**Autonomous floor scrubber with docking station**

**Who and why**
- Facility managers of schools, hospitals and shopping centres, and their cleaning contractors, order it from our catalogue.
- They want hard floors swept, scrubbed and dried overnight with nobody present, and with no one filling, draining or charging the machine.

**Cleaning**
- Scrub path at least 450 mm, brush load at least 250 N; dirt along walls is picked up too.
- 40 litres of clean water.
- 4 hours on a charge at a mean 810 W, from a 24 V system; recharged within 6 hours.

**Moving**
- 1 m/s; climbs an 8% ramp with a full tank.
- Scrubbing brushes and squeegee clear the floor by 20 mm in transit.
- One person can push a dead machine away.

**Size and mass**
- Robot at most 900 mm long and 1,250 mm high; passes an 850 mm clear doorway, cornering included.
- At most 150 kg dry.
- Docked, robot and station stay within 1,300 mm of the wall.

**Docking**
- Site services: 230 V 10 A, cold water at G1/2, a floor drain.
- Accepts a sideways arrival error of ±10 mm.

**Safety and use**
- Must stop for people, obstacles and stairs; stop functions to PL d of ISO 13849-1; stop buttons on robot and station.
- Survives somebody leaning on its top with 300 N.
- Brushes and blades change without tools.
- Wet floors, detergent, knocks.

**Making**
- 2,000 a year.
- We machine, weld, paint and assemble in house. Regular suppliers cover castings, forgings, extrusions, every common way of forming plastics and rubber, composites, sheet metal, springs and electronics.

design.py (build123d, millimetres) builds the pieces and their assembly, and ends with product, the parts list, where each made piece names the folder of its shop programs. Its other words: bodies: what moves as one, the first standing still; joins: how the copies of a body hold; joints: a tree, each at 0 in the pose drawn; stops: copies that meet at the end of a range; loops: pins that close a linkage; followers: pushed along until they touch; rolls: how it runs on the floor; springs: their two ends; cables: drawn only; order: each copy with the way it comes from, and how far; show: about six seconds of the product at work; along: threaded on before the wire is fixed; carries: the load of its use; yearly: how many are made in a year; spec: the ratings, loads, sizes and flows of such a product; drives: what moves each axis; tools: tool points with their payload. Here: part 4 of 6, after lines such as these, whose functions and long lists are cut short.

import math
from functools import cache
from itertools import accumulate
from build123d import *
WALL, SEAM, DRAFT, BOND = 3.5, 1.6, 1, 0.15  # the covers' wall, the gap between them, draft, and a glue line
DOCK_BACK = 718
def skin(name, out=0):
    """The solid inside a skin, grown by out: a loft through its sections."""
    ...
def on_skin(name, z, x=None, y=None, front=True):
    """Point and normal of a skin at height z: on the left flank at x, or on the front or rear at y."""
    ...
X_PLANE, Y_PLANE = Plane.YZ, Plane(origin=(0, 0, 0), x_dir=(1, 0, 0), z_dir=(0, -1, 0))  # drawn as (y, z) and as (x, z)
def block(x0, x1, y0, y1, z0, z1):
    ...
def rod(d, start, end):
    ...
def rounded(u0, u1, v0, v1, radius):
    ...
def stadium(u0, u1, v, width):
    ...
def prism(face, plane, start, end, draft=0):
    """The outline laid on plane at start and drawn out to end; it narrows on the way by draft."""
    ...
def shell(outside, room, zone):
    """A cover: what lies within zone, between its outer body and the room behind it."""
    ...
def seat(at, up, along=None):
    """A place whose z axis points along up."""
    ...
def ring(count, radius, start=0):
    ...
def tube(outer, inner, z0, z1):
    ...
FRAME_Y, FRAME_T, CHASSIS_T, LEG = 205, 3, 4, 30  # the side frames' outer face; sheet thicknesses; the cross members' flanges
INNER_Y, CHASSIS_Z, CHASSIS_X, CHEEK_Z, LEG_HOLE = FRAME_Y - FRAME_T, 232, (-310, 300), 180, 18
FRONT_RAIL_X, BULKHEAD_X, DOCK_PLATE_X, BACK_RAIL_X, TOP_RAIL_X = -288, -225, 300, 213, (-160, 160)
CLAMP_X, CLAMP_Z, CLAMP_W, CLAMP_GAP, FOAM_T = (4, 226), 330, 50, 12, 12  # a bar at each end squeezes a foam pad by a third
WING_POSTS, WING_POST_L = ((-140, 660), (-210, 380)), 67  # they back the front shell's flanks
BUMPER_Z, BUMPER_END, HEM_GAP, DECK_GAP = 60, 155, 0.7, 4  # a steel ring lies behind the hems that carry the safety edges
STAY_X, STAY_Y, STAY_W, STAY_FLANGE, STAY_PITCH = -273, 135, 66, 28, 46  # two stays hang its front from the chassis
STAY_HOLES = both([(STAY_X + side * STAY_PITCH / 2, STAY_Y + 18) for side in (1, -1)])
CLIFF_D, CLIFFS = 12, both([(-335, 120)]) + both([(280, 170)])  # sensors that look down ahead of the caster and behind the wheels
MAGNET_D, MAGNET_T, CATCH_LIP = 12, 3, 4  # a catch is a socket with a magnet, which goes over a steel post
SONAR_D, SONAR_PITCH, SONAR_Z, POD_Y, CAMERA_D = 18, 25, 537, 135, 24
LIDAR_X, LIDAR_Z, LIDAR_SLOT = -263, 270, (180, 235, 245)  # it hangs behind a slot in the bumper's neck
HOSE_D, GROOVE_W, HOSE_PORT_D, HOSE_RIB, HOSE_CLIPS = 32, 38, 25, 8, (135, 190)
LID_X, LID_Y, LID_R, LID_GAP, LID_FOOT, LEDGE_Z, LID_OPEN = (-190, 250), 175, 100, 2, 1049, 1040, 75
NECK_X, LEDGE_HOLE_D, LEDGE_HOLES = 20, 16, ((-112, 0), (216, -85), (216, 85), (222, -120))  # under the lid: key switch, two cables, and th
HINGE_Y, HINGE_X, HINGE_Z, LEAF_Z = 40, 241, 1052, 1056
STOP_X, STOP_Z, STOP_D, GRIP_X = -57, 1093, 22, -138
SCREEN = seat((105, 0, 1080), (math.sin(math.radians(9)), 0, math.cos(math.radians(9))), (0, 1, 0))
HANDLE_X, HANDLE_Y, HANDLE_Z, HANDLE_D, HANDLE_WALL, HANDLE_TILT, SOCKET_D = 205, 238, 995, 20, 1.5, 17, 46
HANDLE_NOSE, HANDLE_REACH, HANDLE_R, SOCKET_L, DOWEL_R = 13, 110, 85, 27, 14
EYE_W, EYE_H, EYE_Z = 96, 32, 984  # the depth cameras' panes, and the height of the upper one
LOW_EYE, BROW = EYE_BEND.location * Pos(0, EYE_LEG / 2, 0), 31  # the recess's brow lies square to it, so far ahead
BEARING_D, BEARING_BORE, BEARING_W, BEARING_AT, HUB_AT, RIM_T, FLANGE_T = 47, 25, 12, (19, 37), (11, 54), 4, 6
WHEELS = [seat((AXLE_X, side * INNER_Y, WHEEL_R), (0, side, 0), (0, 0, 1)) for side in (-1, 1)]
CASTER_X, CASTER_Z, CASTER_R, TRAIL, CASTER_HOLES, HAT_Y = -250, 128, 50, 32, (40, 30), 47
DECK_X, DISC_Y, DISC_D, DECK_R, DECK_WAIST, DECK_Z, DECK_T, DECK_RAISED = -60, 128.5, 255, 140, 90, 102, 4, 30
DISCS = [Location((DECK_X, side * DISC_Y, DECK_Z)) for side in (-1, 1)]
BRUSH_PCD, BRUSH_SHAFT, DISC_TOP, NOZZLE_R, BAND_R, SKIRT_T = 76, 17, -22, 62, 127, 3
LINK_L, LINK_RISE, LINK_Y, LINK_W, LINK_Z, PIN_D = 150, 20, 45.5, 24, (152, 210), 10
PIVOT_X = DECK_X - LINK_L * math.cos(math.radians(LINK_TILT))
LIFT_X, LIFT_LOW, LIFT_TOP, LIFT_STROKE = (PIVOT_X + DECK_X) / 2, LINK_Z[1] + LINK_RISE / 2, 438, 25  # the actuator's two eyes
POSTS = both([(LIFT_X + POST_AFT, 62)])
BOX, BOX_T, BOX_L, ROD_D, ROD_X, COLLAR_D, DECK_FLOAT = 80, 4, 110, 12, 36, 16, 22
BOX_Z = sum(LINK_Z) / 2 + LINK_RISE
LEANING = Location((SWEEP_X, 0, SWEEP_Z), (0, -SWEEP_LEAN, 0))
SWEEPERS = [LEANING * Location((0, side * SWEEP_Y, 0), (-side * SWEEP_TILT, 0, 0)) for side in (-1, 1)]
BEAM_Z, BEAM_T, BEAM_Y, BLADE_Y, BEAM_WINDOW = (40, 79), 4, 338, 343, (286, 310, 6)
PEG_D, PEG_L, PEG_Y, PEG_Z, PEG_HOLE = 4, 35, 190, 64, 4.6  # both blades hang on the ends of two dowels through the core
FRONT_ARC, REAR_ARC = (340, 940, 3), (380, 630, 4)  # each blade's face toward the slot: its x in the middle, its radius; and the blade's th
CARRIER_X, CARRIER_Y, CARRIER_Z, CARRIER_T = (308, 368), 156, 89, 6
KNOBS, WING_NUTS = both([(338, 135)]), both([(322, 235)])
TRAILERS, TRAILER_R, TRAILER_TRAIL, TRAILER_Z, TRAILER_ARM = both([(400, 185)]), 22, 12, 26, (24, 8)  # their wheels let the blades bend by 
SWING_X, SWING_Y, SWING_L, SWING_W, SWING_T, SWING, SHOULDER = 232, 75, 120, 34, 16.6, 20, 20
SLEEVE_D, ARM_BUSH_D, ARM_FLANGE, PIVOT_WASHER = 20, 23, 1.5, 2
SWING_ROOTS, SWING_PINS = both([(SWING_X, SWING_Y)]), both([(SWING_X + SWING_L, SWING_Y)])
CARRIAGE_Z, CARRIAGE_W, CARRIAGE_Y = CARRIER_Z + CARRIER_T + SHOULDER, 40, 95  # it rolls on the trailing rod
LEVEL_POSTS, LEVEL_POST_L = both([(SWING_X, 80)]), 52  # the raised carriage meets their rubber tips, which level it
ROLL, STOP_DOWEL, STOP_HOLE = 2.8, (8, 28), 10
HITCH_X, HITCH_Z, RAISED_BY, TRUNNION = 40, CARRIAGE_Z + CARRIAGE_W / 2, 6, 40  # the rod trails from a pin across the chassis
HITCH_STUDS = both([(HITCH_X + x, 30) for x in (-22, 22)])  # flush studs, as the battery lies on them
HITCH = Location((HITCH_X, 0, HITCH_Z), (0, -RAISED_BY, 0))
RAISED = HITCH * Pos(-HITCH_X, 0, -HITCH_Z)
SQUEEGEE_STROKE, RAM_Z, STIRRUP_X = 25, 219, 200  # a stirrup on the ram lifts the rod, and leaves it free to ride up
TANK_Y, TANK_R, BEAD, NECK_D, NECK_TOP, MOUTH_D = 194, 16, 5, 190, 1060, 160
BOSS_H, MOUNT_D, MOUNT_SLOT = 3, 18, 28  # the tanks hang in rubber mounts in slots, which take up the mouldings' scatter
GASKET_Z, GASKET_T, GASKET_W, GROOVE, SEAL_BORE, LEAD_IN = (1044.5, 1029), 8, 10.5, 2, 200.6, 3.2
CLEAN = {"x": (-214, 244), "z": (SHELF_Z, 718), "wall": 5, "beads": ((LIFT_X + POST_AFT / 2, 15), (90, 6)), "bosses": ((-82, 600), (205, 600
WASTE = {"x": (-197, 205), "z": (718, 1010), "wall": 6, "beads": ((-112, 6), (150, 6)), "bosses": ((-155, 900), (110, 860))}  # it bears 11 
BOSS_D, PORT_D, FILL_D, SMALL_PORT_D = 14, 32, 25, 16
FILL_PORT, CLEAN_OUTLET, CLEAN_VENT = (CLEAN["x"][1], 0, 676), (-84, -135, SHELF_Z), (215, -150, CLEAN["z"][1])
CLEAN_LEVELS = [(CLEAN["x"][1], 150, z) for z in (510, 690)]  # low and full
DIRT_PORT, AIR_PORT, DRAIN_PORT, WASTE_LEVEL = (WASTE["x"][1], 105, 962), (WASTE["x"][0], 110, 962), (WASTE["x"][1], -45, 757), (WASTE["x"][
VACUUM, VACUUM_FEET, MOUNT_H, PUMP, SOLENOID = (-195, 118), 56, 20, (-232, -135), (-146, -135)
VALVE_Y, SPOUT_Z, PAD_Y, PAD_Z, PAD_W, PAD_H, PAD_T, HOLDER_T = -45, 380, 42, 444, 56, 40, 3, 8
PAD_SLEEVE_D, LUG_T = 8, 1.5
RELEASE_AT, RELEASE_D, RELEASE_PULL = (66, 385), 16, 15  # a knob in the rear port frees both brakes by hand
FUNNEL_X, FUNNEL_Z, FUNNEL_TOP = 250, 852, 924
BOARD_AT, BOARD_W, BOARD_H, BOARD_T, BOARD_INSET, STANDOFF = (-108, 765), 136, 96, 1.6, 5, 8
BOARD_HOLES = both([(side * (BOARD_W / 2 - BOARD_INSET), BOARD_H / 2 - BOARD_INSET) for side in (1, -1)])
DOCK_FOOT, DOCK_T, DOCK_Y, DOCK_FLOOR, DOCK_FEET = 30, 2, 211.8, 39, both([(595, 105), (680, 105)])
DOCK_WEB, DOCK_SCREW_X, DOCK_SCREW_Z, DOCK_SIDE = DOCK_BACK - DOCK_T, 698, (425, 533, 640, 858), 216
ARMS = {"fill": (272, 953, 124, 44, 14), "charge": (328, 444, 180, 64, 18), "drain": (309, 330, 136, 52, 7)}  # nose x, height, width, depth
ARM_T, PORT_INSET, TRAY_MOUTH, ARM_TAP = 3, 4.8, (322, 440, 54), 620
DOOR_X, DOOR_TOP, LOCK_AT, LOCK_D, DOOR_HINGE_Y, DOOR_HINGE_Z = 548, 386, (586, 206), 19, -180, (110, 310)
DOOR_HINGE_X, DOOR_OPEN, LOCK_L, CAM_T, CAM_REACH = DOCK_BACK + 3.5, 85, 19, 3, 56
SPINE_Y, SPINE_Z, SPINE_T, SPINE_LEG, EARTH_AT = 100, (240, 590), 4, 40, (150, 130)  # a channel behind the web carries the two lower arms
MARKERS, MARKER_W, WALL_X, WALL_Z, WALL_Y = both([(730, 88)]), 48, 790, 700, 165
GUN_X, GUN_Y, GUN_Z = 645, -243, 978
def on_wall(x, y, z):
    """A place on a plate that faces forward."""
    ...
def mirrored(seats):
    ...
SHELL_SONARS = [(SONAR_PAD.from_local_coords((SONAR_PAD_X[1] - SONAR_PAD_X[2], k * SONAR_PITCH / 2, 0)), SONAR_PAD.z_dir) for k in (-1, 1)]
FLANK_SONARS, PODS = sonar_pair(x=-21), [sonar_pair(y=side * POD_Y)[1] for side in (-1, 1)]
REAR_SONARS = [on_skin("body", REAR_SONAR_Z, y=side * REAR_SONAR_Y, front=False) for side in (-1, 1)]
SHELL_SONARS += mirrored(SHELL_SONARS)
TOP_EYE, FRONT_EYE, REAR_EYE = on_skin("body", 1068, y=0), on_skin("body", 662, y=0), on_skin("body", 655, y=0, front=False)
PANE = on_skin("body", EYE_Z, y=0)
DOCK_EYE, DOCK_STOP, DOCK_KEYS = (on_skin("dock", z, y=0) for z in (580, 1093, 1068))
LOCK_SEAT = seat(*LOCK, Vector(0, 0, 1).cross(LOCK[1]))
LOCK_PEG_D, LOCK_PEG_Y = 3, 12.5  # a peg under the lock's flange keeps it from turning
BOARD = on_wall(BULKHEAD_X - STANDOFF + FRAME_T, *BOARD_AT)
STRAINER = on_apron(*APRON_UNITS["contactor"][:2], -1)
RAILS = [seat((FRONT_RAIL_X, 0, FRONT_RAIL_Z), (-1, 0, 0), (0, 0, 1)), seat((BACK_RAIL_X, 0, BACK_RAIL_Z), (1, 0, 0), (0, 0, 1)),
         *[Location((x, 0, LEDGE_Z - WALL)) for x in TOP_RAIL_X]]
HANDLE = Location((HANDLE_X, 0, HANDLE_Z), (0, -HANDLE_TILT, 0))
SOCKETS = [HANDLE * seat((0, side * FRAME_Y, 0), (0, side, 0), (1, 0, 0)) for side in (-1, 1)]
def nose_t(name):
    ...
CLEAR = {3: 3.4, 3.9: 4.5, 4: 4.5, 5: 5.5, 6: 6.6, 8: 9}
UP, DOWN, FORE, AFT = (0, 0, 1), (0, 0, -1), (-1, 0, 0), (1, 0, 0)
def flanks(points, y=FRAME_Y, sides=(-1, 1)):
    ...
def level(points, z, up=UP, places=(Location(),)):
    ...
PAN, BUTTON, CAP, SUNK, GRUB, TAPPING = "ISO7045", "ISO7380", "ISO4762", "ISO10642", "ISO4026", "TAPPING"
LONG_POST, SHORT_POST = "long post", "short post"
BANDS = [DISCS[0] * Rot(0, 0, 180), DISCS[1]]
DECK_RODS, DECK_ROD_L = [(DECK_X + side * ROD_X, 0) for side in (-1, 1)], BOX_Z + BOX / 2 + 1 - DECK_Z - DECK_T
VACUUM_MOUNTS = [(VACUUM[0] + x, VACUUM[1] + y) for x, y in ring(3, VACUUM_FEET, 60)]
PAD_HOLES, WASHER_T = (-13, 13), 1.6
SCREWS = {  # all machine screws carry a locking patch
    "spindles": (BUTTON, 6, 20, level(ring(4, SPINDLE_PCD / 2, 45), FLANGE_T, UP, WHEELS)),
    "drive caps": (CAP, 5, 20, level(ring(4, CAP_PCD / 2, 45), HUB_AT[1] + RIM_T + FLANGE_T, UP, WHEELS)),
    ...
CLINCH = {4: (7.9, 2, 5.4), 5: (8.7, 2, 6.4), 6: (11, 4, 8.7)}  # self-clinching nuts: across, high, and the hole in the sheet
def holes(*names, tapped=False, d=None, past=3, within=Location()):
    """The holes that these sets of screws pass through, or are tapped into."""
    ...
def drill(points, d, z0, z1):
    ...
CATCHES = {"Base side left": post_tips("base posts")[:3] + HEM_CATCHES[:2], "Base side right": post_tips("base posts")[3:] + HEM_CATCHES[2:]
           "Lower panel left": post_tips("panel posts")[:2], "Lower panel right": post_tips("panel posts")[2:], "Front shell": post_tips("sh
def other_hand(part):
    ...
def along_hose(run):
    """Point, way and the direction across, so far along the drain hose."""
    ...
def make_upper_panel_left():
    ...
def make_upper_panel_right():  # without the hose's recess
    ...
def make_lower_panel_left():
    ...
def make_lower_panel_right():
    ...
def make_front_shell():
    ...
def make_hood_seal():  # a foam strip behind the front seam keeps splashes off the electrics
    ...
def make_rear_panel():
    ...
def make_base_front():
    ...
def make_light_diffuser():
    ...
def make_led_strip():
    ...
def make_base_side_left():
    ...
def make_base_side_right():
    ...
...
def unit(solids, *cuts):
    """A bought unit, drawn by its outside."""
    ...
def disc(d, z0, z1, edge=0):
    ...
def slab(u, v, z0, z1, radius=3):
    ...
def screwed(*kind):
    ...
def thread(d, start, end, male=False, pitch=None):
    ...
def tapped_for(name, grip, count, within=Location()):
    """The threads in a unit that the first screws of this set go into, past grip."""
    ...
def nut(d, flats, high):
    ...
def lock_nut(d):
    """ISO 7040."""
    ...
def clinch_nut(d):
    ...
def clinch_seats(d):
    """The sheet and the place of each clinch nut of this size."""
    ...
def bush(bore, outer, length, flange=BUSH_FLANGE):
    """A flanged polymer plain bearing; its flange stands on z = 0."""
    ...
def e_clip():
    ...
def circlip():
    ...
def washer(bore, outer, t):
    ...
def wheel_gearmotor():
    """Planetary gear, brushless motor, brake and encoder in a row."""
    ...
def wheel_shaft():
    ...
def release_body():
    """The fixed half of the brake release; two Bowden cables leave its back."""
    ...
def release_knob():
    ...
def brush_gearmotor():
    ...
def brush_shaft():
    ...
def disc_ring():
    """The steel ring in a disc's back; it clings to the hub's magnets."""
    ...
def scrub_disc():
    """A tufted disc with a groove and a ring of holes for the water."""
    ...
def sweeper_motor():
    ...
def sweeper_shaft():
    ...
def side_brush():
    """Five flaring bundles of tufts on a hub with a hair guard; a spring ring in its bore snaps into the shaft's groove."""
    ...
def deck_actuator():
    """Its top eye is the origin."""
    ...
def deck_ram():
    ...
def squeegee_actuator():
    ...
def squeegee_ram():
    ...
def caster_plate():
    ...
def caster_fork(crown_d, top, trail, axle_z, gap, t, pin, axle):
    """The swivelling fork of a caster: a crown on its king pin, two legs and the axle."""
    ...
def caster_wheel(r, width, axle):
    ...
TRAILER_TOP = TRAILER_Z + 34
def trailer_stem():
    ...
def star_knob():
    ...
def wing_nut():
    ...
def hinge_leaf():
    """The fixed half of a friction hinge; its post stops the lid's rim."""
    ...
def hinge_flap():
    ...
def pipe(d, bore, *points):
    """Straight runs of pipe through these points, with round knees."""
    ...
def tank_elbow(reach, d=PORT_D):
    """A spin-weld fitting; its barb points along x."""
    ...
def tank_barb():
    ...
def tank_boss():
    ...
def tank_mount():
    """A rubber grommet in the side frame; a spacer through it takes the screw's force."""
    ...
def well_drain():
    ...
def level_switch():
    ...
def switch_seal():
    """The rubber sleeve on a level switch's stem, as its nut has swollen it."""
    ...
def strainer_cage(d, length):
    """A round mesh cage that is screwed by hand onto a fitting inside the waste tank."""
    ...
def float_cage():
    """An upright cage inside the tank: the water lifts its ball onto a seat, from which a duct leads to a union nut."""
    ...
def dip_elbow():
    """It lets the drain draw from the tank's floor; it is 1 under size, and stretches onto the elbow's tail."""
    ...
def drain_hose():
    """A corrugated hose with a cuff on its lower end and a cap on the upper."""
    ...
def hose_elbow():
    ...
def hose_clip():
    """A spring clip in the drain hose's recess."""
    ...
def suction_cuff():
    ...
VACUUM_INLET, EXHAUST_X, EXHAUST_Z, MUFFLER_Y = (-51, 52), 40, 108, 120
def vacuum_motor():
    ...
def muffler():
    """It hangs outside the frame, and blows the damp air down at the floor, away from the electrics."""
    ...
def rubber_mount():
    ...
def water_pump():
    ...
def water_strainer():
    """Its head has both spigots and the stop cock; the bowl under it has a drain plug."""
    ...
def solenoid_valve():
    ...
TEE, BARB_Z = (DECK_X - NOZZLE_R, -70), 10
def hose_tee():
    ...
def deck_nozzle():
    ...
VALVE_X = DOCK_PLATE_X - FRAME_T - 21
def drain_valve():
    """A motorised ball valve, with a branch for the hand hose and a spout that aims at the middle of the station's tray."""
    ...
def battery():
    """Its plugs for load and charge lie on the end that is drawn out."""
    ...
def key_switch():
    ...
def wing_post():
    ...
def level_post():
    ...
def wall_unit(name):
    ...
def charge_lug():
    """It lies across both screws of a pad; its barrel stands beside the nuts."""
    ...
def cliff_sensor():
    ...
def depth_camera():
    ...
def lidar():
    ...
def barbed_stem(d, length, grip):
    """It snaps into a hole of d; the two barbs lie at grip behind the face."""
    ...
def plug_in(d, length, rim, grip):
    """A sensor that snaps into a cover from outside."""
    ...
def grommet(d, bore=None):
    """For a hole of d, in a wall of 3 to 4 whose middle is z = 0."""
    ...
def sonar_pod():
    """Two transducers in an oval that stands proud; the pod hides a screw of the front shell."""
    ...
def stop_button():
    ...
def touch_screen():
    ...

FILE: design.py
def keypad():
    """The station's membrane panel, with four keys."""
    at = seat(*DOCK_KEYS, (0, 1, 0))
    return unit([shell(skin("dock", 1.2), skin("dock", BOND), at * slab(104, 56, -20, 10, 6)), [at * s for s in drill([(y, 0) for y in (-36, -12, 12, 36)], 14, 0.4, 2.6)]])


def spring_contact():
    reach = ARMS["charge"][0] - nose_t("charge") - DOCK_PLATE_X - HOLDER_T - PAD_T
    return unit([disc(14, -24, 0), disc(20, 0, 3), disc(12, 3, reach - 0.1, 2)])


def fill_spout():
    outer, bore = pipe(14, 10, (0, 0, -18), (0, 0, 20), (14, 0, 20))
    return unit([outer, disc(20, 0, 3)], bore)


def sector(start, end, inner, z0, z1):
    """A part of the ring behind the lock's barrel."""
    with BuildPart() as part:
        revolve(Y_PLANE.rotated((0, 0, start)) * rounded(inner, 9, z0, z1, 0), Axis.Z, end - start)
    return part.part


def cam_lock():
    """A lug on the barrel's back leaves the plug a quarter turn."""
    return unit([disc(LOCK_D, -LOCK_L, 0), disc(30, 0, 6, 3), drill([(0, LOCK_PEG_Y)], LOCK_PEG_D - 0.1, -3, 1), sector(170, 190, 6.6, -LOCK_L - 1.8, -LOCK_L)], disc(13, -LOCK_L - 1, 7))

def lock_plug():
    """One key stands in it; the spare hangs on the ring."""
    back = -LOCK_L - 2
    bows = [rod(20, (-0.8, y, z), (0.8, y, z)) for y, z in ((0, 17), (-26, 19))]
    keys = [block(-0.8, 0.8, -4, 4, 5, 9), bows[0], Solid.make_torus(9, 0.6, Plane((0, -12, 19))), bows[1], block(-0.8, 0.8, -58, -34, 15, 23)]
    return unit([disc(12.94, back, 6), sector(190, 440, 6, back, back + 1.9), slab(8, 8, back - CAM_T + 0.2, back, 1), *keys],
                disc(4, back - CAM_T, back + 8))


def lock_cam():
    back = -LOCK_L - 2
    return unit([prism(stadium(-CAM_REACH, 10, 0, 18), Plane.XY, back - CAM_T, back)], slab(8.06, 8.06, back - CAM_T + 0.15, back + 1, 1), disc(CLEAR[4], back - CAM_T - 1, back))


def spray_gun():
    return unit([rod(27, (-32, 0, 0), (26, 0, 0)), disc(24, -82, 0), disc(19, -100, -82), disc(10, -116, -100), block(15, 19, -5, 5, -46, -6)], rod(14, (-33, 0, 0), (-29, 0, 0)))


def gun_holder():
    p, n = GUN_PEG
    return unit([*[seat(p, n) * part for part in barbed_stem(10, 8, WALL + 0.3)], rod(9.9, p, p + n), rod(22, p + n * 0.2, p + n * 4), block(GUN_X - 6, GUN_X + 6, p.Y - 2, GUN_Y + 11, p.Z - 6, p.Z + 6), Pos(GUN_X, GUN_Y, 0) * disc(29, p.Z - 6, GUN_Z - 13.5)],
                Pos(GUN_X, GUN_Y, 0) * disc(24.4, p.Z - 10, GUN_Z))


def hose_hook():
    return unit([disc(14, BOND, 2), disc(5, 2, 14), disc(9, 14, 17, 1)])


DOOR_HINGE, HINGE_ENDS, KNUCKLE = Location((DOOR_HINGE_X, DOOR_HINGE_Y, 0)), (DOOR_HINGE_Z[0] - 20, DOOR_HINGE_Z[1] + 20), 40


def door_leaf():
    """The fixed half of the door's hinge; lugs on its knuckles stop the open door."""
    z0, z1 = HINGE_ENDS
    swung = Rot(0, 0, DOOR_OPEN) * block(-10, -1.5, -30, -4, z0 - 1, z1 + 1)
    ends = [part for a, b in ((z0, z0 + KNUCKLE), (z1 - KNUCKLE, z1)) for part in (disc(7, a, b), block(-3.4, -1.5, 0, 5, a, b), block(0, 12, -3, 3, a, b).cut(swung))]
    return unit([block(-3.5, -1.5, 4, 32, z0, z1), *ends, disc(4, z0 + 1, z1 - 1)], *holes("door hinge", within=DOOR_HINGE))


def door_flap():
    z0, z1 = HINGE_ENDS
    a, b = z0 + KNUCKLE + 0.2, z1 - KNUCKLE - 0.2
    return unit([block(-3.5, -1.5, -30, -4, z0, z1), block(-3.4, -1.5, -5, 0, a, b), disc(7, a, b)], disc(4.04, z0, z1), *holes("door", within=DOOR_HINGE))


def tray_outlet():
    return unit([tube(PORT_D - 0.1, PORT_D - 6, -25, ARM_T), tube(PORT_D + 12, PORT_D - 6, -3, 0)])


def gland():
    return unit([disc(21, -10, 0), hexagon(26, 0, 6), disc(20, 6, 20, 3)], disc(12.5, -11, 21))


# ---------------------------------------------------------------- places of the copies
HERE = Location()
SIDES = (-1, 1)


def along_y(x, y, z, side):
    return seat((x, side * y, z), (0, side, 0), AFT)


def link_bushes(link, spots):
    """Flanges lie outside at the bracket, and inside elsewhere."""
    return [link * along_y(u, LINK_Y, 0, side) if u == 0 else link * along_y(u, CHASSIS_T - LINK_Y, 0, -side) for u in spots for side in SIDES]


LINK_BUSHES = link_bushes(LINKS[0], (0, LINK_L)) + link_bushes(LINKS[1], (0, LINK_L, LINK_L / 2)) + link_bushes(HITCH, (0,))
PINS = {"long": [(PIVOT_X, z) for z in LINK_Z], "short": [*CARRIER_PINS, (LIFT_X, LIFT_LOW), (LIFT_X, LIFT_TOP)]}
CLIPS = [seat((x, side * PIN_SPANS[kind], z), (0, side, 0), FORE if (x, z) == PINS["long"][1] else DOWN) for kind in PINS for x, z in PINS[kind] for side in SIDES]
CLIPS += [seat((HITCH_X, side * PIN_SPANS["long"], HITCH_Z), (0, side, 0), DOWN) for side in SIDES]
ROD_BUSHES = [seat((x, y, BOX_Z + way * BOX / 2), (0, 0, way)) for way in (1, -1) for x, y in DECK_RODS]
ARM_Z = CARRIER_Z + CARRIER_T + (SHOULDER - SWING_T) / 2
ARM_BUSHES = [RAISED * seat((x, side * SWING_Y, ARM_Z + SWING_T * (way > 0)), (0, 0, way)) for side in SIDES for way in (1, -1) for x in (SWING_X, SWING_X + SWING_L)]
ARM_BUSHES += [RAISED * seat((SWING_X + way * CARRIAGE_W / 2, 0, HITCH_Z), (way, 0, 0)) for way in (-1, 1)]
SLEEVES = level([(x, side * SWING_Y) for x in (SWING_X, SWING_X + SWING_L) for side in SIDES], CARRIAGE_Z - SHOULDER, UP, [RAISED])
PIVOT_WASHERS = level(SWING_ROOTS, CARRIAGE_Z - SHOULDER, DOWN, [RAISED]) + level(SWING_PINS, CARRIAGE_Z, UP, [RAISED])
PIVOT_WASHERS += [at * Pos(0, 0, -PIVOT_WASHER) for name in ("carriage", "deck rods") for at in SCREWS[name][3]]
LOCK_NUTS = level(SWING_ROOTS, CARRIAGE_Z + BOX_T, UP, [RAISED]) + level(SWING_PINS, CARRIAGE_Z + PIVOT_WASHER, UP, [RAISED]) + [at * seat((0, 0, -4 - CHASSIS_T), DOWN) for at in SCREWS["caster"][3]]
STUDS = level(HITCH_STUDS + STAY_HOLES, CHASSIS_Z, DOWN)
CLIFF_SEATS = level(CLIFFS[:2], BUMPER_Z, DOWN) + level(CLIFFS[2:], CHASSIS_Z - CHASSIS_T, DOWN)
TANK_MOUNTS = flanks(CLEAN["bosses"]) + flanks(WASTE["bosses"])
RELEASE = seat((DOCK_PLATE_X, *RELEASE_AT), AFT)
LUGS = [on_wall(DOCK_PLATE_X, side * PAD_Y, PAD_Z) for side in SIDES]
CLIP_SEATS = [seat(at, way, side if way.cross(side).Y < 0 else -side) for at, way, side in map(along_hose, HOSE_CLIPS)]
CLAMPS = [along_y(sum(CLAMP_X) / 2, FRAME_Y + CLAMP_GAP, CLAMP_Z, side) for side in SIDES]
KEY_SWITCH, EARTH_STUD = Location((*LEDGE_HOLES[0], LEDGE_Z)), on_wall(DOCK_BACK, *EARTH_AT)
SONARS = FLANK_SONARS + mirrored(FLANK_SONARS) + SHELL_SONARS + [DOCK_EYE] + REAR_SONARS
LEVELS = [*CLEAN_LEVELS, WASTE_LEVEL]
CAMERAS = [TOP_EYE, FRONT_EYE, REAR_EYE]
STOPS = [Location((STOP_X, 0, STOP_Z)), seat(*DOCK_STOP)]
BOSSES = [(Vector(at), way) for tank in (CLEAN, WASTE) for at, way, d in tank_ports(tank) if d == BOSS_D]
PANES = [seat(PANE[0] - PANE[1] * 2.6, PANE[1], (0, 1, 0)), LOW_EYE * Pos(0, -1.3, BROW - 5 - BOND)]
HOOKS = [on_skin("dock", z, x=GUN_X - 17) for z in (895, 846)]
TRAILER_AT = [RAISED * Location((x, y, 0), (0, 0, 180)) for x, y in TRAILERS]
PAD_BACKS = [at * seat((0, 0, -PAD_T - HOLDER_T), DOWN) for at in SCREWS["pads"][3]]  # sleeves carry current and clamping force through the holder: the stack is all metal
PAD_NUTS = [at * Pos(0, 0, LUG_T + 1) for at in PAD_BACKS]
DOOR_NUTS = [at * seat((0, 0, -WALL - 1.92), DOWN) for at in SCREWS["door"][3]]
SPOUT = seat((ARMS["fill"][0] - DOCK_T, 0, ARMS["fill"][1]), FORE, DOWN)
CONTACTS = [on_wall(ARMS["charge"][0] - nose_t("charge"), side * PAD_Y, PAD_Z) for side in SIDES]
GLANDS = [seat((DOCK_BACK, y, z), AFT) for y, z in DOCK_GLANDS]
GROMMETS = [(Pos(*at, CHASSIS_Z - CHASSIS_T / 2), d) for at, d in CHASSIS_WAYS] + [(Pos(at - way * ARM_T / 2), d) for at, way, d in map(arm_tap, ("fill", "charge"))]

if __name__ == "__main__":
    assembly = Compound(children=[
        HERE * make_chassis(),  # Chassis-1
        *[Pos(0, y, 0) * frame for frame in [make_side_frame()] for y in (0, FRAME_Y + INNER_Y)],  # Side frame
        *[at * rail for rail in [make_rail()] for at in RAILS[:2]],  # Rail
        *[at * rail for rail in [make_top_rail()] for at in RAILS[2:]],  # Top rail
        HERE * make_shelf(),  # Shelf-1
        *[at * make_shelf_post() for at in level(POSTS, CHASSIS_Z)],  # Shelf post
        *[at * wing_post() for at in flanks(WING_POSTS)],  # Wing post
        *[at * level_post() for at in level(LEVEL_POSTS, CHASSIS_Z - CHASSIS_T, DOWN)],  # Level post
        HERE * make_bulkhead(),  # Bulkhead-1
        HERE * make_dock_plate(),  # Dock plate-1
        HERE * make_bumper_frame(),  # Bumper frame-1
        *[Location((STAY_X, 0, 0), (0, 0, turn)) * make_bumper_stay() for turn in (180, 0)],  # Bumper stay
        *[at * unit([disc(6, 0, 16, 0.6)]) for at in STUDS],  # Stud M6
        *[at * Pos(0, 0, 2 * CHASSIS_T) * lock_nut(6) for at in STUDS],  # Lock nut M6
        HERE * make_hood(),  # Hood-1
        HERE * make_lid(),  # Lid-1
        HERE * make_sensor_bezel(),  # Sensor bezel-1
        *[at * make_camera_pane() for at in PANES],  # Camera pane
        HERE * make_front_shell(),  # Front shell-1
        HERE * make_hood_seal(),  # Hood seal-1
        HERE * make_upper_panel_left(),  # Upper panel left-1
        HERE * make_upper_panel_right(),  # Upper panel right-1
        HERE * make_lower_panel_left(),  # Lower panel left-1
        HERE * make_lower_panel_right(),  # Lower panel right-1
        HERE * make_rear_panel(),  # Rear panel-1
        HERE * make_base_front(),  # Base front-1
        HERE * make_base_side_left(),  # Base side left-1
        HERE * make_base_side_right(),  # Base side right-1
        HERE * make_base_rear(),  # Base rear-1
        HERE * make_light_diffuser(),  # Light diffuser-1
        HERE * make_led_strip(),  # LED strip-1
        HERE * make_front_edge(),  # Front safety edge-1
        HERE * make_side_edge_left(),  # Left safety edge-1
        HERE * make_side_edge_right(),  # Right safety edge-1
        HANDLE * make_handle(),  # Handle-1
        *[at * socket for socket in [make_handle_socket()] for at in SOCKETS],  # Handle socket
        *[at * Pos(-DOWEL_R, 0, -FRAME_T) * unit([disc(4, 0, 12, 0.4)]) for at in SOCKETS],  # Dowel
        *[HANDLE * seat((-HANDLE_NOSE, side * HANDLE_Y, 0), FORE, (0, 1, 0)) * make_handle_insert() for side in SIDES],  # Handle insert
        Pos(0, HINGE_Y, 0) * hinge_leaf(),  # Right hinge leaf-1
        Pos(0, -HINGE_Y, 0) * other_hand(hinge_leaf()),  # Left hinge leaf-1
        Pos(0, HINGE_Y, 0) * hinge_flap(),  # Right hinge flap-1
        Pos(0, -HINGE_Y, 0) * other_hand(hinge_flap()),  # Left hinge flap-1
        *[Pos(x, y, LEDGE_Z) * unit([disc(16, 0, LID_FOOT - LEDGE_Z, 2)]) for x, y in LID_POSTS],  # Lid buffer
        SCREEN * touch_screen(),  # Touch screen-1
        *[at * stop_button() for at in STOPS],  # Stop button
        *[at * Pos(0, 0, -WALL - gap) * unit([tube(29, STOP_D, -6, 0)]) for at, gap in zip(STOPS, (0, 0.9))],  # Stop nut
        KEY_SWITCH * key_switch(),  # Key switch-1
        KEY_SWITCH * Pos(0, 0, -WALL - 4) * nut(LEDGE_HOLE_D, 19, 4),  # Key switch nut-1
        HERE * drain_hose(),  # Drain hose-1
        HERE * hose_elbow(),  # Hose elbow-1
        *[at * hose_clip() for at in CLIP_SEATS],  # Hose clip
        *[Pos(x, y, LEDGE_Z - WALL / 2) * grommet(LEDGE_HOLE_D, 6) for x, y in LEDGE_HOLES[1:3]],  # Sealing grommet
        Pos(*LEDGE_HOLES[3], LEDGE_Z) * well_drain(),  # Well drain-1
        *[seat(*at) * sonar for sonar in [plug_in(SONAR_D, 20, 1.5, WALL + 0.4)] for at in SONARS],  # Sonar
        *[seat(p, n, Vector(DOWN) + n * n.Z) * sonar_pod() for p, n in PODS],  # Sonar pod
        *[seat(*at, (0, 1, 0)) * camera for camera in [plug_in(CAMERA_D, 16, 2, WALL + 0.3)] for at in CAMERAS],  # Camera
        *[at * depth_camera() for at in (LOW_EYE, on_wall(BULKHEAD_X, 0, EYE_Z))],  # Depth camera
        HERE * make_camera_bracket(),  # Camera bracket-1
        *[at * cliff_sensor() for at in CLIFF_SEATS],  # Cliff sensor
        *[at * Pos(0, 0, -CHASSIS_T - 4) * nut(CLIFF_D, 17, 4) for at in CLIFF_SEATS],  # Sensor nut
        seat((LIDAR_X, 0, LIDAR_Z), DOWN, AFT) * lidar(),  # Lidar-1
        HERE * make_lidar_bracket(),  # Lidar bracket-1
        *[at * wheel_gearmotor() for at in WHEELS],  # Wheel gearmotor
        *[at * wheel_shaft() for at in WHEELS],  # Wheel shaft
        RELEASE * release_body(),  # Brake release-1
        RELEASE * release_knob(),  # Release knob-1
        RELEASE * Pos(0, 0, -FRAME_T - 4) * nut(RELEASE_D, 19, 4),  # Release nut-1
        *[at * make_spindle() for at in WHEELS],  # Spindle
        *[at * Pos(0, 0, z) * washer(BEARING_BORE, 32, BEARING_W) for at in WHEELS for z in BEARING_AT],  # Bearing inner ring
        *[at * Pos(0, 0, z) * washer(32.6, BEARING_D, BEARING_W) for at in WHEELS for z in BEARING_AT],  # Bearing outer ring
        *[at * Pos(0, 0, BEARING_AT[0] + BEARING_W) * washer(BEARING_BORE + 0.2, 31, BEARING_AT[1] - BEARING_AT[0] - BEARING_W) for at in WHEELS],  # Bearing spacer
        *[at * Pos(0, 0, HUB_AT[0] + 0.5) * washer(SEAL_D + 0.04, BEARING_D, 7) for at in WHEELS],  # Lip seal
        *[at * Pos(0, 0, CLIP_AT) * circlip() for at in WHEELS],  # Circlip
        *[at * make_wheel_hub() for at in WHEELS],  # Wheel hub
        *[at * rim for rim in [make_wheel_rim()] for at in WHEELS],  # Wheel rim
        *[at * make_tyre() for at in WHEELS],  # Tyre
        *[at * make_drive_cap() for at in WHEELS],  # Drive cap
        HERE * make_caster_bracket(),  # Caster bracket-1
        Pos(CASTER_X, 0, CASTER_Z) * caster_plate(),  # Caster plate-1
        Pos(CASTER_X, 0, 0) * caster_fork(62, CASTER_Z - 12.2, TRAIL, CASTER_R, 36, 3, 12, 10),  # Caster fork-1
        along_y(CASTER_X + TRAIL, 0, CASTER_R, 1) * caster_wheel(CASTER_R, 32, 10),  # Caster wheel-1
        *[at * link for link in [make_deck_link()] for at in LINKS],  # Deck link
        *[at * bush(PIN_D + 0.03, BUSH_D, CHASSIS_T) for at in LINK_BUSHES],  # Link bush
        *[along_y(x, 0, z, 1) * make_long_pin() for x, z in [*PINS["long"], (HITCH_X, HITCH_Z)]],  # Long pin
        *[along_y(x, 0, z, 1) * make_short_pin() for x, z in PINS["short"]],  # Short pin
        *[at * e_clip() for at in CLIPS],  # E-clip
        *[along_y(LIFT_X, EYE_HALF + 0.25, z, side) * make_pin_spacer() for z in (LIFT_LOW, LIFT_TOP) for side in SIDES],  # Pin spacer
        HERE * make_clevis(),  # Clevis-1
        Pos(LIFT_X, 0, LIFT_TOP) * deck_actuator(),  # Deck actuator-1
        Pos(LIFT_X, 0, LIFT_TOP) * deck_ram(),  # Deck ram-1
        Pos(DECK_X, 0, BOX_Z) * make_deck_carrier(),  # Deck carrier-1
        *[at * bush(ROD_D + 0.03, ROD_BUSH_D, 8) for at in ROD_BUSHES],  # Rod bush
        *[Pos(x, y, DECK_Z + DECK_T) * make_deck_rod() for x, y in DECK_RODS],  # Deck rod
        *[Pos(x, y, DECK_Z + DECK_T) * make_deck_spring() for x, y in DECK_RODS],  # Deck spring
        *[at * Pos(0, 0, -WASHER_T) * washer(6.4, 18, WASHER_T) for name in ("deck rod ends", "clean tank", "waste tank") for at in SCREWS[name][3]],  # Rod washer
        DECK * make_deck_plate(),  # Deck plate-1
        DECK * make_splash_skirt(),  # Splash skirt-1
        *[at * Pos(0, 0, -SKIRT_T - 2) * make_skirt_band() for at in BANDS],  # Skirt band
        *[at * brush_gearmotor() for at in DISCS],  # Brush gearmotor
        *[at * brush_shaft() for at in DISCS],  # Brush shaft
        *[at * make_brush_hub() for at in DISCS],  # Brush hub
        *[at * Pos(0, 0, HUB_FOOT - 4) * washer(8.4, 23, 4) for at in DISCS],  # Hub washer
        *[at * unit([disc(MAGNET_D, 0, MAGNET_T, 0.2)]) for at in level(MAGNETS, DISC_TOP, UP, DISCS) + sum(CATCHES.values(), [])],  # Magnet
        *[at * brush for brush in [scrub_disc()] for at in DISCS],  # Scrub disc
        *[at * disc_ring() for at in DISCS],  # Disc ring
        *[Location((x, y, DECK_Z + DECK_T), (0, 0, 180 * (y < 0))) * deck_nozzle() for x, y in NOZZLES],  # Nozzle
        *[at * nut(10, 16, 5) for at in level(NOZZLES, DECK_Z, DOWN)],  # Nozzle nut
        Pos(*TEE, DECK_Z + DECK_T) * hose_tee(),  # Hose tee-1
        *[LEANING * Rot(0, 0, turn) * make_sweeper_bracket() for turn in (180, 0)],  # Sweeper bracket
        *[at * sweeper_motor() for at in SWEEPERS],  # Sweeper motor
        *[at * sweeper_shaft() for at in SWEEPERS],  # Sweeper shaft
        *[at * brush for brush in [side_brush()] for at in SWEEPERS],  # Side brush
        Pos(SWING_X, 0, CHASSIS_Z) * squeegee_actuator(),  # Squeegee actuator-1
        Pos(SWING_X, 0, RAM_Z) * squeegee_ram(),  # Squeegee ram-1
        HERE * make_lift_stirrup(),  # Lift stirrup-1
        HERE * make_hitch_bracket(),  # Hitch bracket-1
        HITCH * make_trunnion(),  # Trunnion-1
        HITCH * seat((0, 0, 0), AFT, UP) * make_carriage_rod(),  # Carriage rod-1
        HITCH * Pos(ROLL_AT, 0, -CARRIAGE_W / 2 - 2) * unit([disc(STOP_DOWEL[0], 0, STOP_DOWEL[1], 0.8)]),  # Stop dowel-1
        HITCH * Pos(ROLL_AT, 0, 0) * make_carriage(),  # Carriage-1
        *[RAISED * Pos(SWING_X, side * SWING_Y, ARM_Z) * make_swing_arm() for side in SIDES],  # Swing arm
        *[at * bush(SLEEVE_D + 0.03, ARM_BUSH_D, 5.5, ARM_FLANGE) for at in ARM_BUSHES],  # Arm bush
        *[at * make_pivot_sleeve() for at in SLEEVES],  # Pivot sleeve
        *[at * washer(8.4, 24, PIVOT_WASHER) for at in PIVOT_WASHERS],  # Pivot washer
        *[at * lock_nut(8) for at in LOCK_NUTS],  # Lock nut M8
        RAISED * Pos(0, 0, CARRIER_Z) * make_squeegee_carrier(),  # Squeegee carrier-1
        *[at * unit([disc(BUFFER_D, 0, 15, 2), disc(4, -6, 0)]) for at in level(BUFFERS, CARRIER_Z + CARRIER_T, UP, [RAISED])],  # Swing buffer
        *[at * trailer_stem() for at in TRAILER_AT],  # Trailer stem
        *[at * caster_fork(28, TRAILER_TOP, TRAILER_TRAIL, TRAILER_Z, 18, 2, 6, 5) for at in TRAILER_AT],  # Trailer fork
        *[at * along_y(TRAILER_TRAIL, 0, TRAILER_Z, 1) * caster_wheel(TRAILER_R, 14, 5) for at in TRAILER_AT],  # Trailer wheel
        *[at * nut(8, 13, 6.8) for at in level(TRAILERS, BEAM_Z[1], UP, [RAISED]) + level(DOCK_FEET, DOCK_FLOOR - FRAME_T, DOWN) + level(DOCK_FEET, DOCK_FLOOR)],  # Nut M8
        RAISED * make_squeegee_beam(),  # Squeegee beam-1
        RAISED * make_squeegee_core(),  # Squeegee core-1
        *[RAISED * at * Pos(0, 0, -PEG_L / 2) * unit([disc(PEG_D, 0, PEG_L, 0.4)]) for at in blade_pegs()],  # Blade peg
        *[at * Pos(0, 0, -WASHER_T) * washer(6.4, 12, WASHER_T) for at in SCREWS["core"][3]],  # Washer M6
        RAISED * Pos(FRONT_ARC[0] - FRONT_ARC[1], 0, 0) * make_front_blade(),  # Front blade-1
        RAISED * Pos(REAR_ARC[0] - REAR_ARC[1], 0, 0) * make_rear_blade(),  # Rear blade-1
        *[RAISED * Location((x, y, BEAM_Z[1]), (0, 0, 90)) * wing_nut() for x, y in WING_NUTS],  # Wing nut
        *[at * star_knob() for at in level(KNOBS, CARRIER_Z + CARRIER_T, UP, [RAISED])],  # Star knob
        RAISED * suction_cuff(),  # Suction cuff-1
        HERE * battery(),  # Battery-1
        *[at * make_battery_clamp() for at in CLAMPS],  # Battery clamp
        *[at * unit([slab(160, CLAMP_W - 10, -FOAM_T, 0)]) for at in CLAMPS],  # Foam pad
        *[at * washer(6.4, 12, CLAMP_GAP) for at in flanks([(x, CLAMP_Z) for x in CLAMP_X]) + [at * Pos(0, 0, TANK_Y + BOSS_H - FRAME_Y) for at in TANK_MOUNTS]],  # Clamp spacer
        Pos(*VACUUM, CHASSIS_Z + MOUNT_H) * vacuum_motor(),  # Vacuum motor-1
        Pos(VACUUM[0] + EXHAUST_X, VACUUM[1] + MUFFLER_Y, CHASSIS_Z + MOUNT_H + EXHAUST_Z) * muffler(),  # Muffler-1
        *[at * rubber_mount() for at in level(VACUUM_MOUNTS, CHASSIS_Z)],  # Rubber mount
        Pos(*PUMP, CHASSIS_Z) * water_pump(),  # Water pump-1
        STRAINER * water_strainer(),  # Water strainer-1
        Pos(*SOLENOID, CHASSIS_Z) * solenoid_valve(),  # Solenoid valve-1
        HERE * drain_valve(),  # Drain valve-1
        HERE * make_clean_tank(),  # Clean tank-1
        HERE * make_waste_tank(),  # Waste tank-1
        *[seat(*at) * tank_boss() for at in BOSSES],  # Tank boss
        *[at * tank_mount() for at in TANK_MOUNTS],  # Tank mount
        seat(FILL_PORT, AFT, UP) * tank_elbow(36, FILL_D),  # Fill elbow-1
        *[seat(*at) * elbow for elbow in [tank_elbow(30)] for at in ((DIRT_PORT, AFT, DOWN), (AIR_PORT, FORE, DOWN))],  # Tank elbow
        seat(DRAIN_PORT, AFT, DOWN) * tank_elbow(VALVE_X - DRAIN_PORT[0]),  # Drain elbow-1
        seat(DRAIN_PORT, AFT, DOWN) * dip_elbow(),  # Dip elbow-1
        *[seat(*at) * tank_barb() for at in ((CLEAN_OUTLET, DOWN), (CLEAN_VENT, UP))],  # Tank barb
        *[seat(at, AFT) * level_switch() for at in LEVELS],  # Level switch
        *[seat(at, AFT) * switch_seal() for at in LEVELS],  # Switch seal
        seat(Vector(DIRT_PORT) - Vector(14, 0, 0), AFT, DOWN) * strainer_cage(70, 110),  # Dirt basket-1
        Pos(AIR_PORT) * float_cage(),  # Float cage-1
        Pos(NECK_X, 0, NECK_TOP) * make_tank_cap(),  # Tank cap-1
        *[Pos(NECK_X, 0, z) * make_cap_gasket() for z in GASKET_Z],  # Cap gasket
        HERE * make_funnel_bracket(),  # Funnel bracket-1
        Pos(FUNNEL_X, 0, FUNNEL_Z) * make_fill_funnel(),  # Fill funnel-1
        HERE * make_pad_holder(),  # Pad holder-1
        *[seat((DOCK_PLATE_X + HOLDER_T, side * PAD_Y, PAD_Z), AFT, (0, 1, 0)) * make_charge_pad() for side in SIDES],  # Charge pad
        *[at * Pos(0, 0, -HOLDER_T) * washer(4.3, PAD_SLEEVE_D, HOLDER_T) for at in PAD_BACKS],  # Pad sleeve
        *[at * charge_lug() for at in LUGS],  # Charge lug
        *[at * Pos(0, 0, LUG_T) * washer(4.3, 9, 1) for at in PAD_BACKS],  # Conical washer
        *[at * nut(4, 7, 3.2) for at in PAD_NUTS + DOOR_NUTS + [EARTH_STUD * Pos(0, 0, DOCK_T + z) for z in (0, 4)]],  # Nut M4
        wall_unit("contactor"),  # Contactor-1

        wall_unit("breaker"),  # Breaker-1
        wall_unit("branch breaker"),  # Branch breaker-1
        wall_unit("safety controller"),  # Safety controller-1
        wall_unit("wheel driver"),  # Wheel driver-1
        wall_unit("cleaning driver"),  # Cleaning driver-1
        wall_unit("converter"),  # Converter-1
        wall_unit("computer"),  # Computer-1
        wall_unit("charge guard"),  # Charge guard-1
        BOARD * make_control_board(),  # Control board-1
        *[at * washer(3, 4.2, STANDOFF) for at in level(BOARD_HOLES, -STANDOFF, UP, [BOARD])],  # Standoff
        on_wall(BULKHEAD_X, *BOARD_AT) * make_board_cover(),  # Board cover-1
        HERE * make_station_shell(),  # Station shell-1
        HERE * make_station_door(),  # Station door-1
        HERE * make_station_frame(),  # Station frame-1
        HERE * make_station_floor(),  # Station floor-1
        HERE * make_station_spine(),  # Station spine-1
        EARTH_STUD * unit([disc(4, 0, 16, 0.4)]),  # Earth stud-1
        *[Location((0, side * WALL_Y, WALL_Z), (90 - 90 * side, 0, 0)) * make_wall_bracket() for side in SIDES],  # Wall bracket
        *[Pos(x, y, 0) * unit([disc(40, 0, 10, 4), disc(8, 10, 55)]) for x, y in DOCK_FEET],  # Levelling foot
        HERE * make_fill_arm(),  # Fill arm-1
        HERE * make_charge_arm(),  # Charge arm-1
        HERE * make_drain_arm(),  # Drain arm-1
        HERE * make_fill_nose(),  # Fill nose-1
        HERE * make_charge_nose(),  # Charge nose-1
        *[Pos(x, 0, 0) * make_drain_nose() for x in (0, DOCK_WEB - ARMS["drain"][0])],  # Drain nose
        Pos(arm_tap("drain")[0]) * tray_outlet(),  # Tray outlet-1
        SPOUT * fill_spout(),  # Fill spout-1
        *[at * spring_contact() for at in CONTACTS],  # Spring contact
        *[at * Pos(0, 0, -nose_t(name) - 4) * nut(14, 19, 4) for name, seats in (("fill", [SPOUT]), ("charge", CONTACTS)) for at in seats],  # Lock nut M14
        *[on_wall(MARKER_X, y, z) * make_marker() for z, y in MARKERS],  # Marker
        HERE * keypad(),  # Keypad-1
        wall_unit("charger"),  # Charger-1
        wall_unit("mains breaker"),  # Mains breaker-1
        wall_unit("safety relay"),  # Safety relay-1
        wall_unit("dock controller"),  # Dock controller-1
        wall_unit("fill valve"),  # Fill valve-1
        *[at * gland() for at in GLANDS],  # Gland
        *[at * Pos(0, 0, -DOCK_T - 5) * nut(21, 26, 5) for at in GLANDS],  # Gland nut
        *[at * grommet(d) for at, d in GROMMETS if d == 20],  # Small grommet
        *[at * grommet(d) for at, d in GROMMETS if d == 24],  # Large grommet
        DOOR_HINGE * door_leaf(),  # Door hinge leaf-1
        DOOR_HINGE * door_flap(),  # Door hinge flap-1
        LOCK_SEAT * cam_lock(),  # Cam lock-1
        LOCK_SEAT * Pos(0, 0, -WALL - 4.6) * nut(LOCK_D, 22, 4),  # Cam lock nut-1
        LOCK_SEAT * lock_plug(),  # Lock plug-1
        LOCK_SEAT * lock_cam(),  # Lock cam-1
        HERE * gun_holder(),  # Gun holder-1
        *[seat(*at) * hose_hook() for at in HOOKS],  # Hose hook
        Pos(GUN_X, GUN_Y, GUN_Z) * spray_gun(),  # Spray gun-1
        *[at * clinch_nut(4) for _, at in clinch_seats(4)],  # Clinch nut M4
        *[at * clinch_nut(5) for _, at in clinch_seats(5)],  # Clinch nut M5
        *[at * clinch_nut(6) for _, at in clinch_seats(6)],  # Clinch nut M6
        *screwed(BUTTON, 5, 8),  # Button screw M5x8
        *screwed(BUTTON, 5, 12),  # Button screw M5x12
        *screwed(BUTTON, 5, 16),  # Button screw M5x16
        *screwed(BUTTON, 6, 20),  # Button screw M6x20
        *screwed(BUTTON, 6, 50),  # Button screw M6x50
        *screwed(CAP, 5, 20),  # Cap screw M5x20
        *screwed(CAP, 6, 8),  # Cap screw M6x8
        *screwed(CAP, 6, 12),  # Cap screw M6x12
        *screwed(CAP, 6, 20),  # Cap screw M6x20
        *screwed(CAP, 6, 25),  # Cap screw M6x25
        *screwed(CAP, 8, 16),  # Cap screw M8x16
        *screwed(CAP, 8, 20),  # Cap screw M8x20
        *screwed(CAP, 8, 40),  # Cap screw M8x40
        *screwed(GRUB, 5, 8),  # Set screw M5x8
        *screwed(PAN, 3, 6),  # Pan screw M3x6
        *screwed(PAN, 4, 6),  # Pan screw M4x6
        *screwed(PAN, 4, 8),  # Pan screw M4x8
        *screwed(PAN, 4, 10),  # Pan screw M4x10
        *screwed(SUNK, 4, 20),  # Countersunk screw M4x20
        *screwed(LONG_POST, 4, 10),  # Long cover post M4x10
        *screwed(SHORT_POST, 4, 10),  # Short cover post M4x10
        *screwed(TAPPING, 3.9, 13),  # Tapping screw 3.9x13
    ])


# ---------------------------------------------------------------- the product
WHITE, HOOD_GREY, BASE_GREY, PALE, ARM_GREY = "#e4e6ea plastic", "#858b96 plastic", "#69718a plastic", "#c9c9d0 plastic", "#50555f paint"
POWDER, BLACK, RUBBER, STEEL, ALU = "#2f3338 paint", "black plastic", "black rubber", "stainless steel", "aluminium"
S235, V2A, AL6061 = "mild steel S235", "stainless steel 304", "aluminium 6061-T6"
MADE = [  # material, finish, pieces
    ("ABS", WHITE, "Front shell, Upper panel left, Upper panel right, Lower panel left, Lower panel right, Rear panel, Station shell, Station door"),
    ("ABS", HOOD_GREY, "Hood, Sensor bezel"), ("ABS", BASE_GREY, "Base front, Base side left, Base side right, Base rear"), ("ABS", PALE, "Lid, Board cover"),
    ("ABS", BLACK, "Marker"), ("PC", "#fbf7a0 plastic", "Light diffuser"), ("acrylic", "clear", "Camera pane"),
    ("acetal (POM)", BLACK, "Pad holder, Charge nose"), ("PP", "#3c6ea8 plastic", "Tank cap, Fill funnel"),
    ("HDPE", "#d8e4ea plastic", "Clean tank"), ("HDPE", "#5a6068 plastic", "Waste tank"),
    (S235, POWDER, "Chassis, Side frame, Rail, Top rail, Shelf, Bulkhead, Dock plate, Caster bracket, Sweeper bracket, Deck carrier, Carriage, Station frame, Station floor, Station spine, Wall bracket"),
    (S235, POWDER, "Bumper frame, Bumper stay, Hitch bracket"),
    (S235, "zinc steel", "Battery clamp, Shelf post, Lidar bracket, Camera bracket, Funnel bracket, Clevis, Deck link"), (S235, "#9a9ca4 paint", "Handle"), ("steel C45", "zinc steel", "Spindle, Drive cap"),
    (V2A, STEEL, "Deck plate, Skirt band, Squeegee carrier, Lift stirrup, Pin spacer, Deck spring, Fill nose, Drain nose"), ("stainless steel 303", STEEL, "Long pin, Short pin, Deck rod, Carriage rod, Pivot sleeve"),
    (AL6061, ALU, "Wheel hub, Brush hub, Swing arm, Trunnion, Handle insert"), (AL6061, "#1d1e22 paint", "Handle socket"),
    ("aluminium A380", "#a9adb3 paint", "Wheel rim, Squeegee beam"), ("aluminium A380", ALU, "Squeegee core"), ("aluminium 6063-T6", ARM_GREY, "Fill arm, Charge arm, Drain arm"),
    ("rubber NR", "#55585c rubber", "Tyre"), ("rubber EPDM", RUBBER, "Splash skirt"), ("rubber NR", "#c8505a rubber", "Front blade, Rear blade"), ("foam", RUBBER, "Cap gasket"),
    ("copper", "nickel", "Charge pad"), ("FR4", "green plastic", "Control board"),
]


def bought(name, finish, grams, material="plastic", threads=None):
    return {"bought": name, "finish": finish, "material": material, "grams": grams, **({"threads": threads} if threads else {})}


def on_axis(d, z0, z1, male=False, pitch=None):
    return thread(d, (0, 0, z0), (0, 0, z1), male, pitch)


WHEEL_DRIVE = "brushless motor with planetary gear 24 V 200 W 25:1 with encoder and hand-release brake"
BRUSH_DRIVE, SWEEP_DRIVE = "brushless gear motor 24 V 250 W 16:1, sealed", "gear motor 24 V 25 W 40:1, sealed, with grooved shaft"
DECK_LIFT, SQUEEGEE_LIFT = "linear actuator 24 V 750 N, 25 stroke, with limit switches and bushed eyes", "linear actuator 24 V 500 N, 50 stroke, with adjustable limit switches"
CASTER, TRAILER, HINGE = "swivel castor 100 x 32, plate 100 x 82", "swivel castor 44 x 14, stem M8", "friction hinge 4 N m"
STOP, LOCK_NAME, BUTT_HINGE = "emergency stop button 22 mm, two break contacts", "cam lock 19 mm with two keys", "butt hinge 240 with stop"
DISC_BRUSH = "scrubbing disc brush 255, polypropylene tufts, with a steel ring for a magnetic hub"
LEVEL_SWITCH = "float level switch with compression seal, for a hole of 16"
BRAKE_RELEASE = "locking pull knob for two Bowden cables, M16 x 1"
FLAP_THREADS = [thread(4, (x, 0, LEAF_Z), (x, 0, LEAF_Z - 4)) for x in (204, 220)]
BOUGHT = {
    "Wheel gearmotor": bought(WHEEL_DRIVE, POWDER, 4080, "steel", tapped_for("spindles", FLANGE_T + CHASSIS_T, 4, WHEELS[0])), "Wheel shaft": bought(WHEEL_DRIVE, "steel", 120, "steel"),
    "Brush gearmotor": bought(BRUSH_DRIVE, POWDER, 3820, "steel", tapped_for("brush motors", DECK_T, 4, DISCS[0])),
    "Brush shaft": bought(BRUSH_DRIVE, "steel", 130, "steel", [on_axis(8, HUB_FOOT + 1, HUB_FOOT + 18)]),
    "Sweeper motor": bought(SWEEP_DRIVE, "zinc steel", 480, "steel", tapped_for("sweeper motors", FRAME_T, 4, SWEEPERS[0])),
    "Sweeper shaft": bought(SWEEP_DRIVE, "steel", 12, "steel"),
    "Deck actuator": bought(DECK_LIFT, ALU, 850, "aluminium"), "Deck ram": bought(DECK_LIFT, STEEL, 150, "stainless steel"),
    "Squeegee actuator": bought(SQUEEGEE_LIFT, ALU, 800, "aluminium", tapped_for("squeegee actuator", CHASSIS_T, 2, Location((SWING_X, 0, CHASSIS_Z)))),
    "Squeegee ram": bought(SQUEEGEE_LIFT, STEEL, 150, "stainless steel", [on_axis(8, 0, 16)]),
    "Caster plate": bought(CASTER, "zinc steel", 350, "steel"), "Caster fork": bought(CASTER, "zinc steel", 330, "steel"), "Caster wheel": bought(CASTER, "#55585c plastic", 220),
    "Trailer stem": bought(TRAILER, STEEL, 25, "stainless steel", [on_axis(8, TRAILER_TOP + 5, BEAM_Z[1] + 14, True)]),
    "Trailer fork": bought(TRAILER, STEEL, 45, "stainless steel"), "Trailer wheel": bought(TRAILER, BLACK, 20),
    **{f"{hand} hinge {part}": bought(HINGE, STEEL, 25, "stainless steel", FLAP_THREADS if part == "flap" else None) for hand in ("Left", "Right") for part in ("leaf", "flap")},
    "Bearing inner ring": {"bought": "BEARING 6005"}, "Bearing outer ring": {"bought": "BEARING 6005"},
    "Lip seal": bought("radial shaft seal 30 x 47 x 7", RUBBER, 10, "rubber NBR"), "Circlip": {**bought("circlip DIN 471 25 x 1.2", "blackened steel", 2, "spring steel"), "flexible": True},
    "Link bush": bought("flanged polymer bush 10 x 12 x 5", "#3a3a3a plastic", 0.4, "acetal (POM)"), "Arm bush": bought("flanged polymer bush 20 x 23 x 7", "#3a3a3a plastic", 1.6, "acetal (POM)"),
    "Rod bush": bought("flanged polymer bush 12 x 14 x 9", "#3a3a3a plastic", 0.7, "acetal (POM)"), "E-clip": {"bought": "DIN6799 8"},
    "Rod washer": bought("large washer ISO 7093, 6", STEEL, 3, "stainless steel"), "Hub washer": bought("heavy washer DIN 6340, 8", STEEL, 11, "stainless steel"),
    "Pivot washer": bought("large washer ISO 7093, 8", STEEL, 6, "stainless steel"), "Clamp spacer": bought("spacer 6.4 x 12 x 12", "zinc steel", 7.6, "steel"),
    "Lock nut M8": {"bought": "ISO7040 M8"}, "Nozzle nut": {"bought": "ISO4035 M10"}, "Magnet": {"bought": "MAGNET 12x3"}, "Earth stud": {"bought": "STUD M4x16"},
    **{f"Clinch nut M{d}": {"bought": f"CLINCH M{d}"} for d in CLINCH},
    "Wing post": bought("spacer post 67, M4, with rubber tip", ALU, 10, "aluminium", [on_axis(4, 0, 8)]),
    "Level post": bought("spacer post 52, M5, with rubber tip", ALU, 11, "aluminium", [on_axis(5, 0, 10)]), "Foam pad": bought("self-adhesive EPDM foam pad 160 x 40 x 12", RUBBER, 11, "foam"),
    "Stop dowel": {"bought": "ISO2338 8x28"}, "Stud M6": {"bought": "STUD M6x16"}, "Lock nut M6": {"bought": "ISO7040 M6"}, "Bearing spacer": bought("spacer ring 25 x 31 x 6", "steel", 12, "steel"),
    "Brake release": bought(BRAKE_RELEASE, "nickel", 55, "brass", [on_axis(RELEASE_D, 0, -14, True, 1)]), "Release knob": bought(BRAKE_RELEASE, "#d9772b plastic", 25),
    "Release nut": bought("lock nut M16 x 1", "nickel", 4, "brass", [on_axis(RELEASE_D, 0, 4, False, 1)]),
    "Cliff sensor": bought("time-of-flight distance sensor M12 x 1, 24 V 1 W, IP67", "nickel", 20, "brass", [on_axis(CLIFF_D, 0, -30, True, 1)]),
    "Sensor nut": bought("lock nut M12 x 1", "nickel", 4, "brass", [on_axis(CLIFF_D, 0, 4, False, 1)]),
    "Pad sleeve": bought("spacer 4.3 x 8 x 8", "brass", 2.4, "brass"), "Charge lug": bought("two-hole cable lug 10 mm2", "nickel", 12, "copper"),
    "Conical washer": bought("conical spring washer DIN 6796, 4", STEEL, 0.4, "stainless steel"),
    "Tank mount": bought("rubber grommet mount 12 x 18 x 12", RUBBER, 3, "rubber EPDM"), "Hood seal": bought("self-adhesive EPDM foam tape 16 x 3", RUBBER, 6, "foam"),
    "Sealing grommet": bought("membrane grommet for a hole of 16", RUBBER, 1.5, "rubber EPDM"), "Well drain": bought("flanged drain spigot 12", BLACK, 3, "ABS"),
    "Swing buffer": bought("rubber buffer 10 x 15, M4", RUBBER, 3, "rubber", [on_axis(4, 0, -6, True)]), "Star knob": bought("star knob M8 x 16", BLACK, 25, threads=[on_axis(8, 0, -16, True)]),
    "Washer M6": {"bought": "ISO7089 M6"}, "Nut M4": {"bought": "ISO4032 M4"}, "Nut M8": {"bought": "ISO4032 M8"}, "Wing nut": {"bought": "DIN315 M6"},
    "Dowel": {"bought": "ISO2338 4x12"}, "Blade peg": {"bought": f"ISO2338 {PEG_D}x{PEG_L}", "finish": STEEL, "material": "stainless steel"}, "Standoff": {"bought": "STANDOFF M3x8"},
    "Scrub disc": bought(DISC_BRUSH, "#2d3f73 plastic", 830), "Disc ring": bought(DISC_BRUSH, "zinc steel", 70, "steel"), "Side brush": bought("side brush 200, nylon tufts, with a spring ring in its hub", "#16181c plastic", 110),
    "Lid buffer": bought("self-adhesive buffer 16 x 9", RUBBER, 2, "rubber"),
    "Front safety edge": bought("safety edge, D profile 15 x 13", "#2a2c31 rubber", 160, "rubber EPDM"),
    **{f"{hand} safety edge": bought("safety edge, D profile 15 x 10", "#17181b rubber", 45, "rubber EPDM") for hand in ("Left", "Right")},
    "LED strip": bought("LED strip 24 V 8 W, sealed", "#fff6b0 plastic", 40), "Touch screen": bought("touch screen 10 inch 12 V 6 W", "#20232a plastic", 520),
    "Stop button": bought(STOP, "#b3141e plastic", 45, threads=[on_axis(STOP_D, 0, -16, True, 1)]), "Stop nut": bought("ring nut M22 x 1", BLACK, 3, threads=[on_axis(STOP_D, 0, -6, False, 1)]),
    "Sonar": bought("snap-in ultrasonic sensor 18 mm 5 V", "#d2d5db plastic", 14), "Sonar pod": bought("snap-in twin ultrasonic sensor 5 V", WHITE, 16),
    "Camera": bought("snap-in camera module 24 mm 5 V", "#22242b plastic", 15),
    "Depth camera": bought("depth camera 5 V 3 W", "#22242b plastic", 80), "Lidar": bought("2D lidar 5 V 2 W", BLACK, 60),
    "Battery": bought("LiFePO4 battery 25.6 V 130 Ah with protection board, thermistor, remote on input, and fuses of 100 A and 15 A", "#28425e plastic", 27000),
    "Key switch": bought("key switch 16 mm 24 V 1 A", "chrome", 22, "zinc", [on_axis(LEDGE_HOLE_D, 0, -14, True, 1)]),
    "Key switch nut": bought("lock nut M16 x 1", "nickel", 4, "brass", [on_axis(LEDGE_HOLE_D, 0, 4, False, 1)]),
    "Charge guard": bought("ideal-diode module 29 V 50 A with a fuse of 40 A", BLACK, 90),
    "Contactor": bought("sealed contactor 24 V 100 A with precharge and mirror contact", BLACK, 300), "Breaker": bought("sealed circuit breaker 48 V 80 A, IP67", BLACK, 120),
    "Branch breaker": bought("self-resetting circuit breaker 24 V 10 A", BLACK, 30),
    "Safety controller": bought("two-channel safety controller 24 V 3 W, PL d, with inputs for stop button, 8k2 edges and sensors", "#d8b21e plastic", 180),
    "Wheel driver": bought("dual servo driver 24 V 2 x 25 A, CAN, potted, with brake outputs and safe torque off", ALU, 620, "aluminium"),
    "Cleaning driver": bought("triple brushless driver 24 V 3 x 20 A, CAN, potted, with safe torque off", ALU, 560, "aluminium"),
    "Converter": bought("DC converter 24 V to 12 V 8 A", ALU, 240, "aluminium"), "Computer": bought("navigation computer 12 V 30 W with radio and inertial unit", POWDER, 650, "aluminium"),
    "Vacuum motor": bought("two-stage vacuum motor 24 V 350 W 11 kPa", "zinc steel", 2400, "steel", [thread(6, (x, y, 0), (x, y, 10)) for x, y in ring(3, VACUUM_FEET, 60)]),
    "Muffler": bought("exhaust muffler with side inlet 36", BLACK, 110), "Rubber mount": bought("rubber mount 20 x 20, M6", RUBBER, 16, "rubber", [on_axis(6, 0, 11), on_axis(6, MOUNT_H, MOUNT_H + 8, True)]),
    "Water pump": bought("diaphragm pump 24 V 20 W", BLACK, 480), "Water strainer": bought("bowl strainer 12 with stop cock and drain plug", "clear", 110),
    "Solenoid valve": bought("solenoid valve 24 V 5 W", BLACK, 150), "Hose tee": bought("hose tee 8", "white plastic", 5), "Nozzle": bought("elbow nozzle 8, M10", "white plastic", 5, threads=[on_axis(10, 0, -14, True)]),
    "Drain valve": bought("motorised ball valve DN25 24 V 6 W with spring return and branch", "#4a4f58 plastic", 620, threads=tapped_for("drain valve", FRAME_T, 2)),
    "Tank boss": bought("spin-weld boss with brass nut M6", "#d8e4ea plastic", 9, "HDPE", [on_axis(6, BOSS_H, -9)]),
    "Tank elbow": bought("spin-weld elbow 32 with threaded tail", BLACK, 30, "HDPE", [on_axis(PORT_D, -12, -22, True, 1.5)]),
    "Fill elbow": bought("spin-weld elbow 25", BLACK, 22, "HDPE"), "Drain elbow": bought("spin-weld elbow 32, long", BLACK, 40, "HDPE"), "Dip elbow": bought("push-on elbow 32", RUBBER, 14, "rubber EPDM"),
    "Tank barb": bought("spin-weld hose barb 12", BLACK, 6, "HDPE"),
    "Level switch": bought(LEVEL_SWITCH, "white plastic", 23), "Switch seal": bought(LEVEL_SWITCH, RUBBER, 1.7, "rubber NBR"),
    "Dirt basket": bought("screw-on mesh basket, stainless", STEEL, 160, "stainless steel", [on_axis(PORT_D, 0, -8, False, 1.5)]),
    "Float cage": bought("upright float shut-off with ball, duct and union nut", "#c9d6dc plastic", 110, "PP", [thread(PORT_D, (14, 0, 0), (22, 0, 0), pitch=1.5)]),
    "Drain hose": bought("corrugated drain hose 32 with cuff and cap", "#17181d plastic", 190), "Hose elbow": bought("hose elbow 25", BLACK, 20),
    "Hose clip": {**bought("self-adhesive spring clip 32", BLACK, 2), "flexible": True}, "Suction cuff": bought("elbow cuff 38 with spigot 32", RUBBER, 45, "rubber EPDM"),
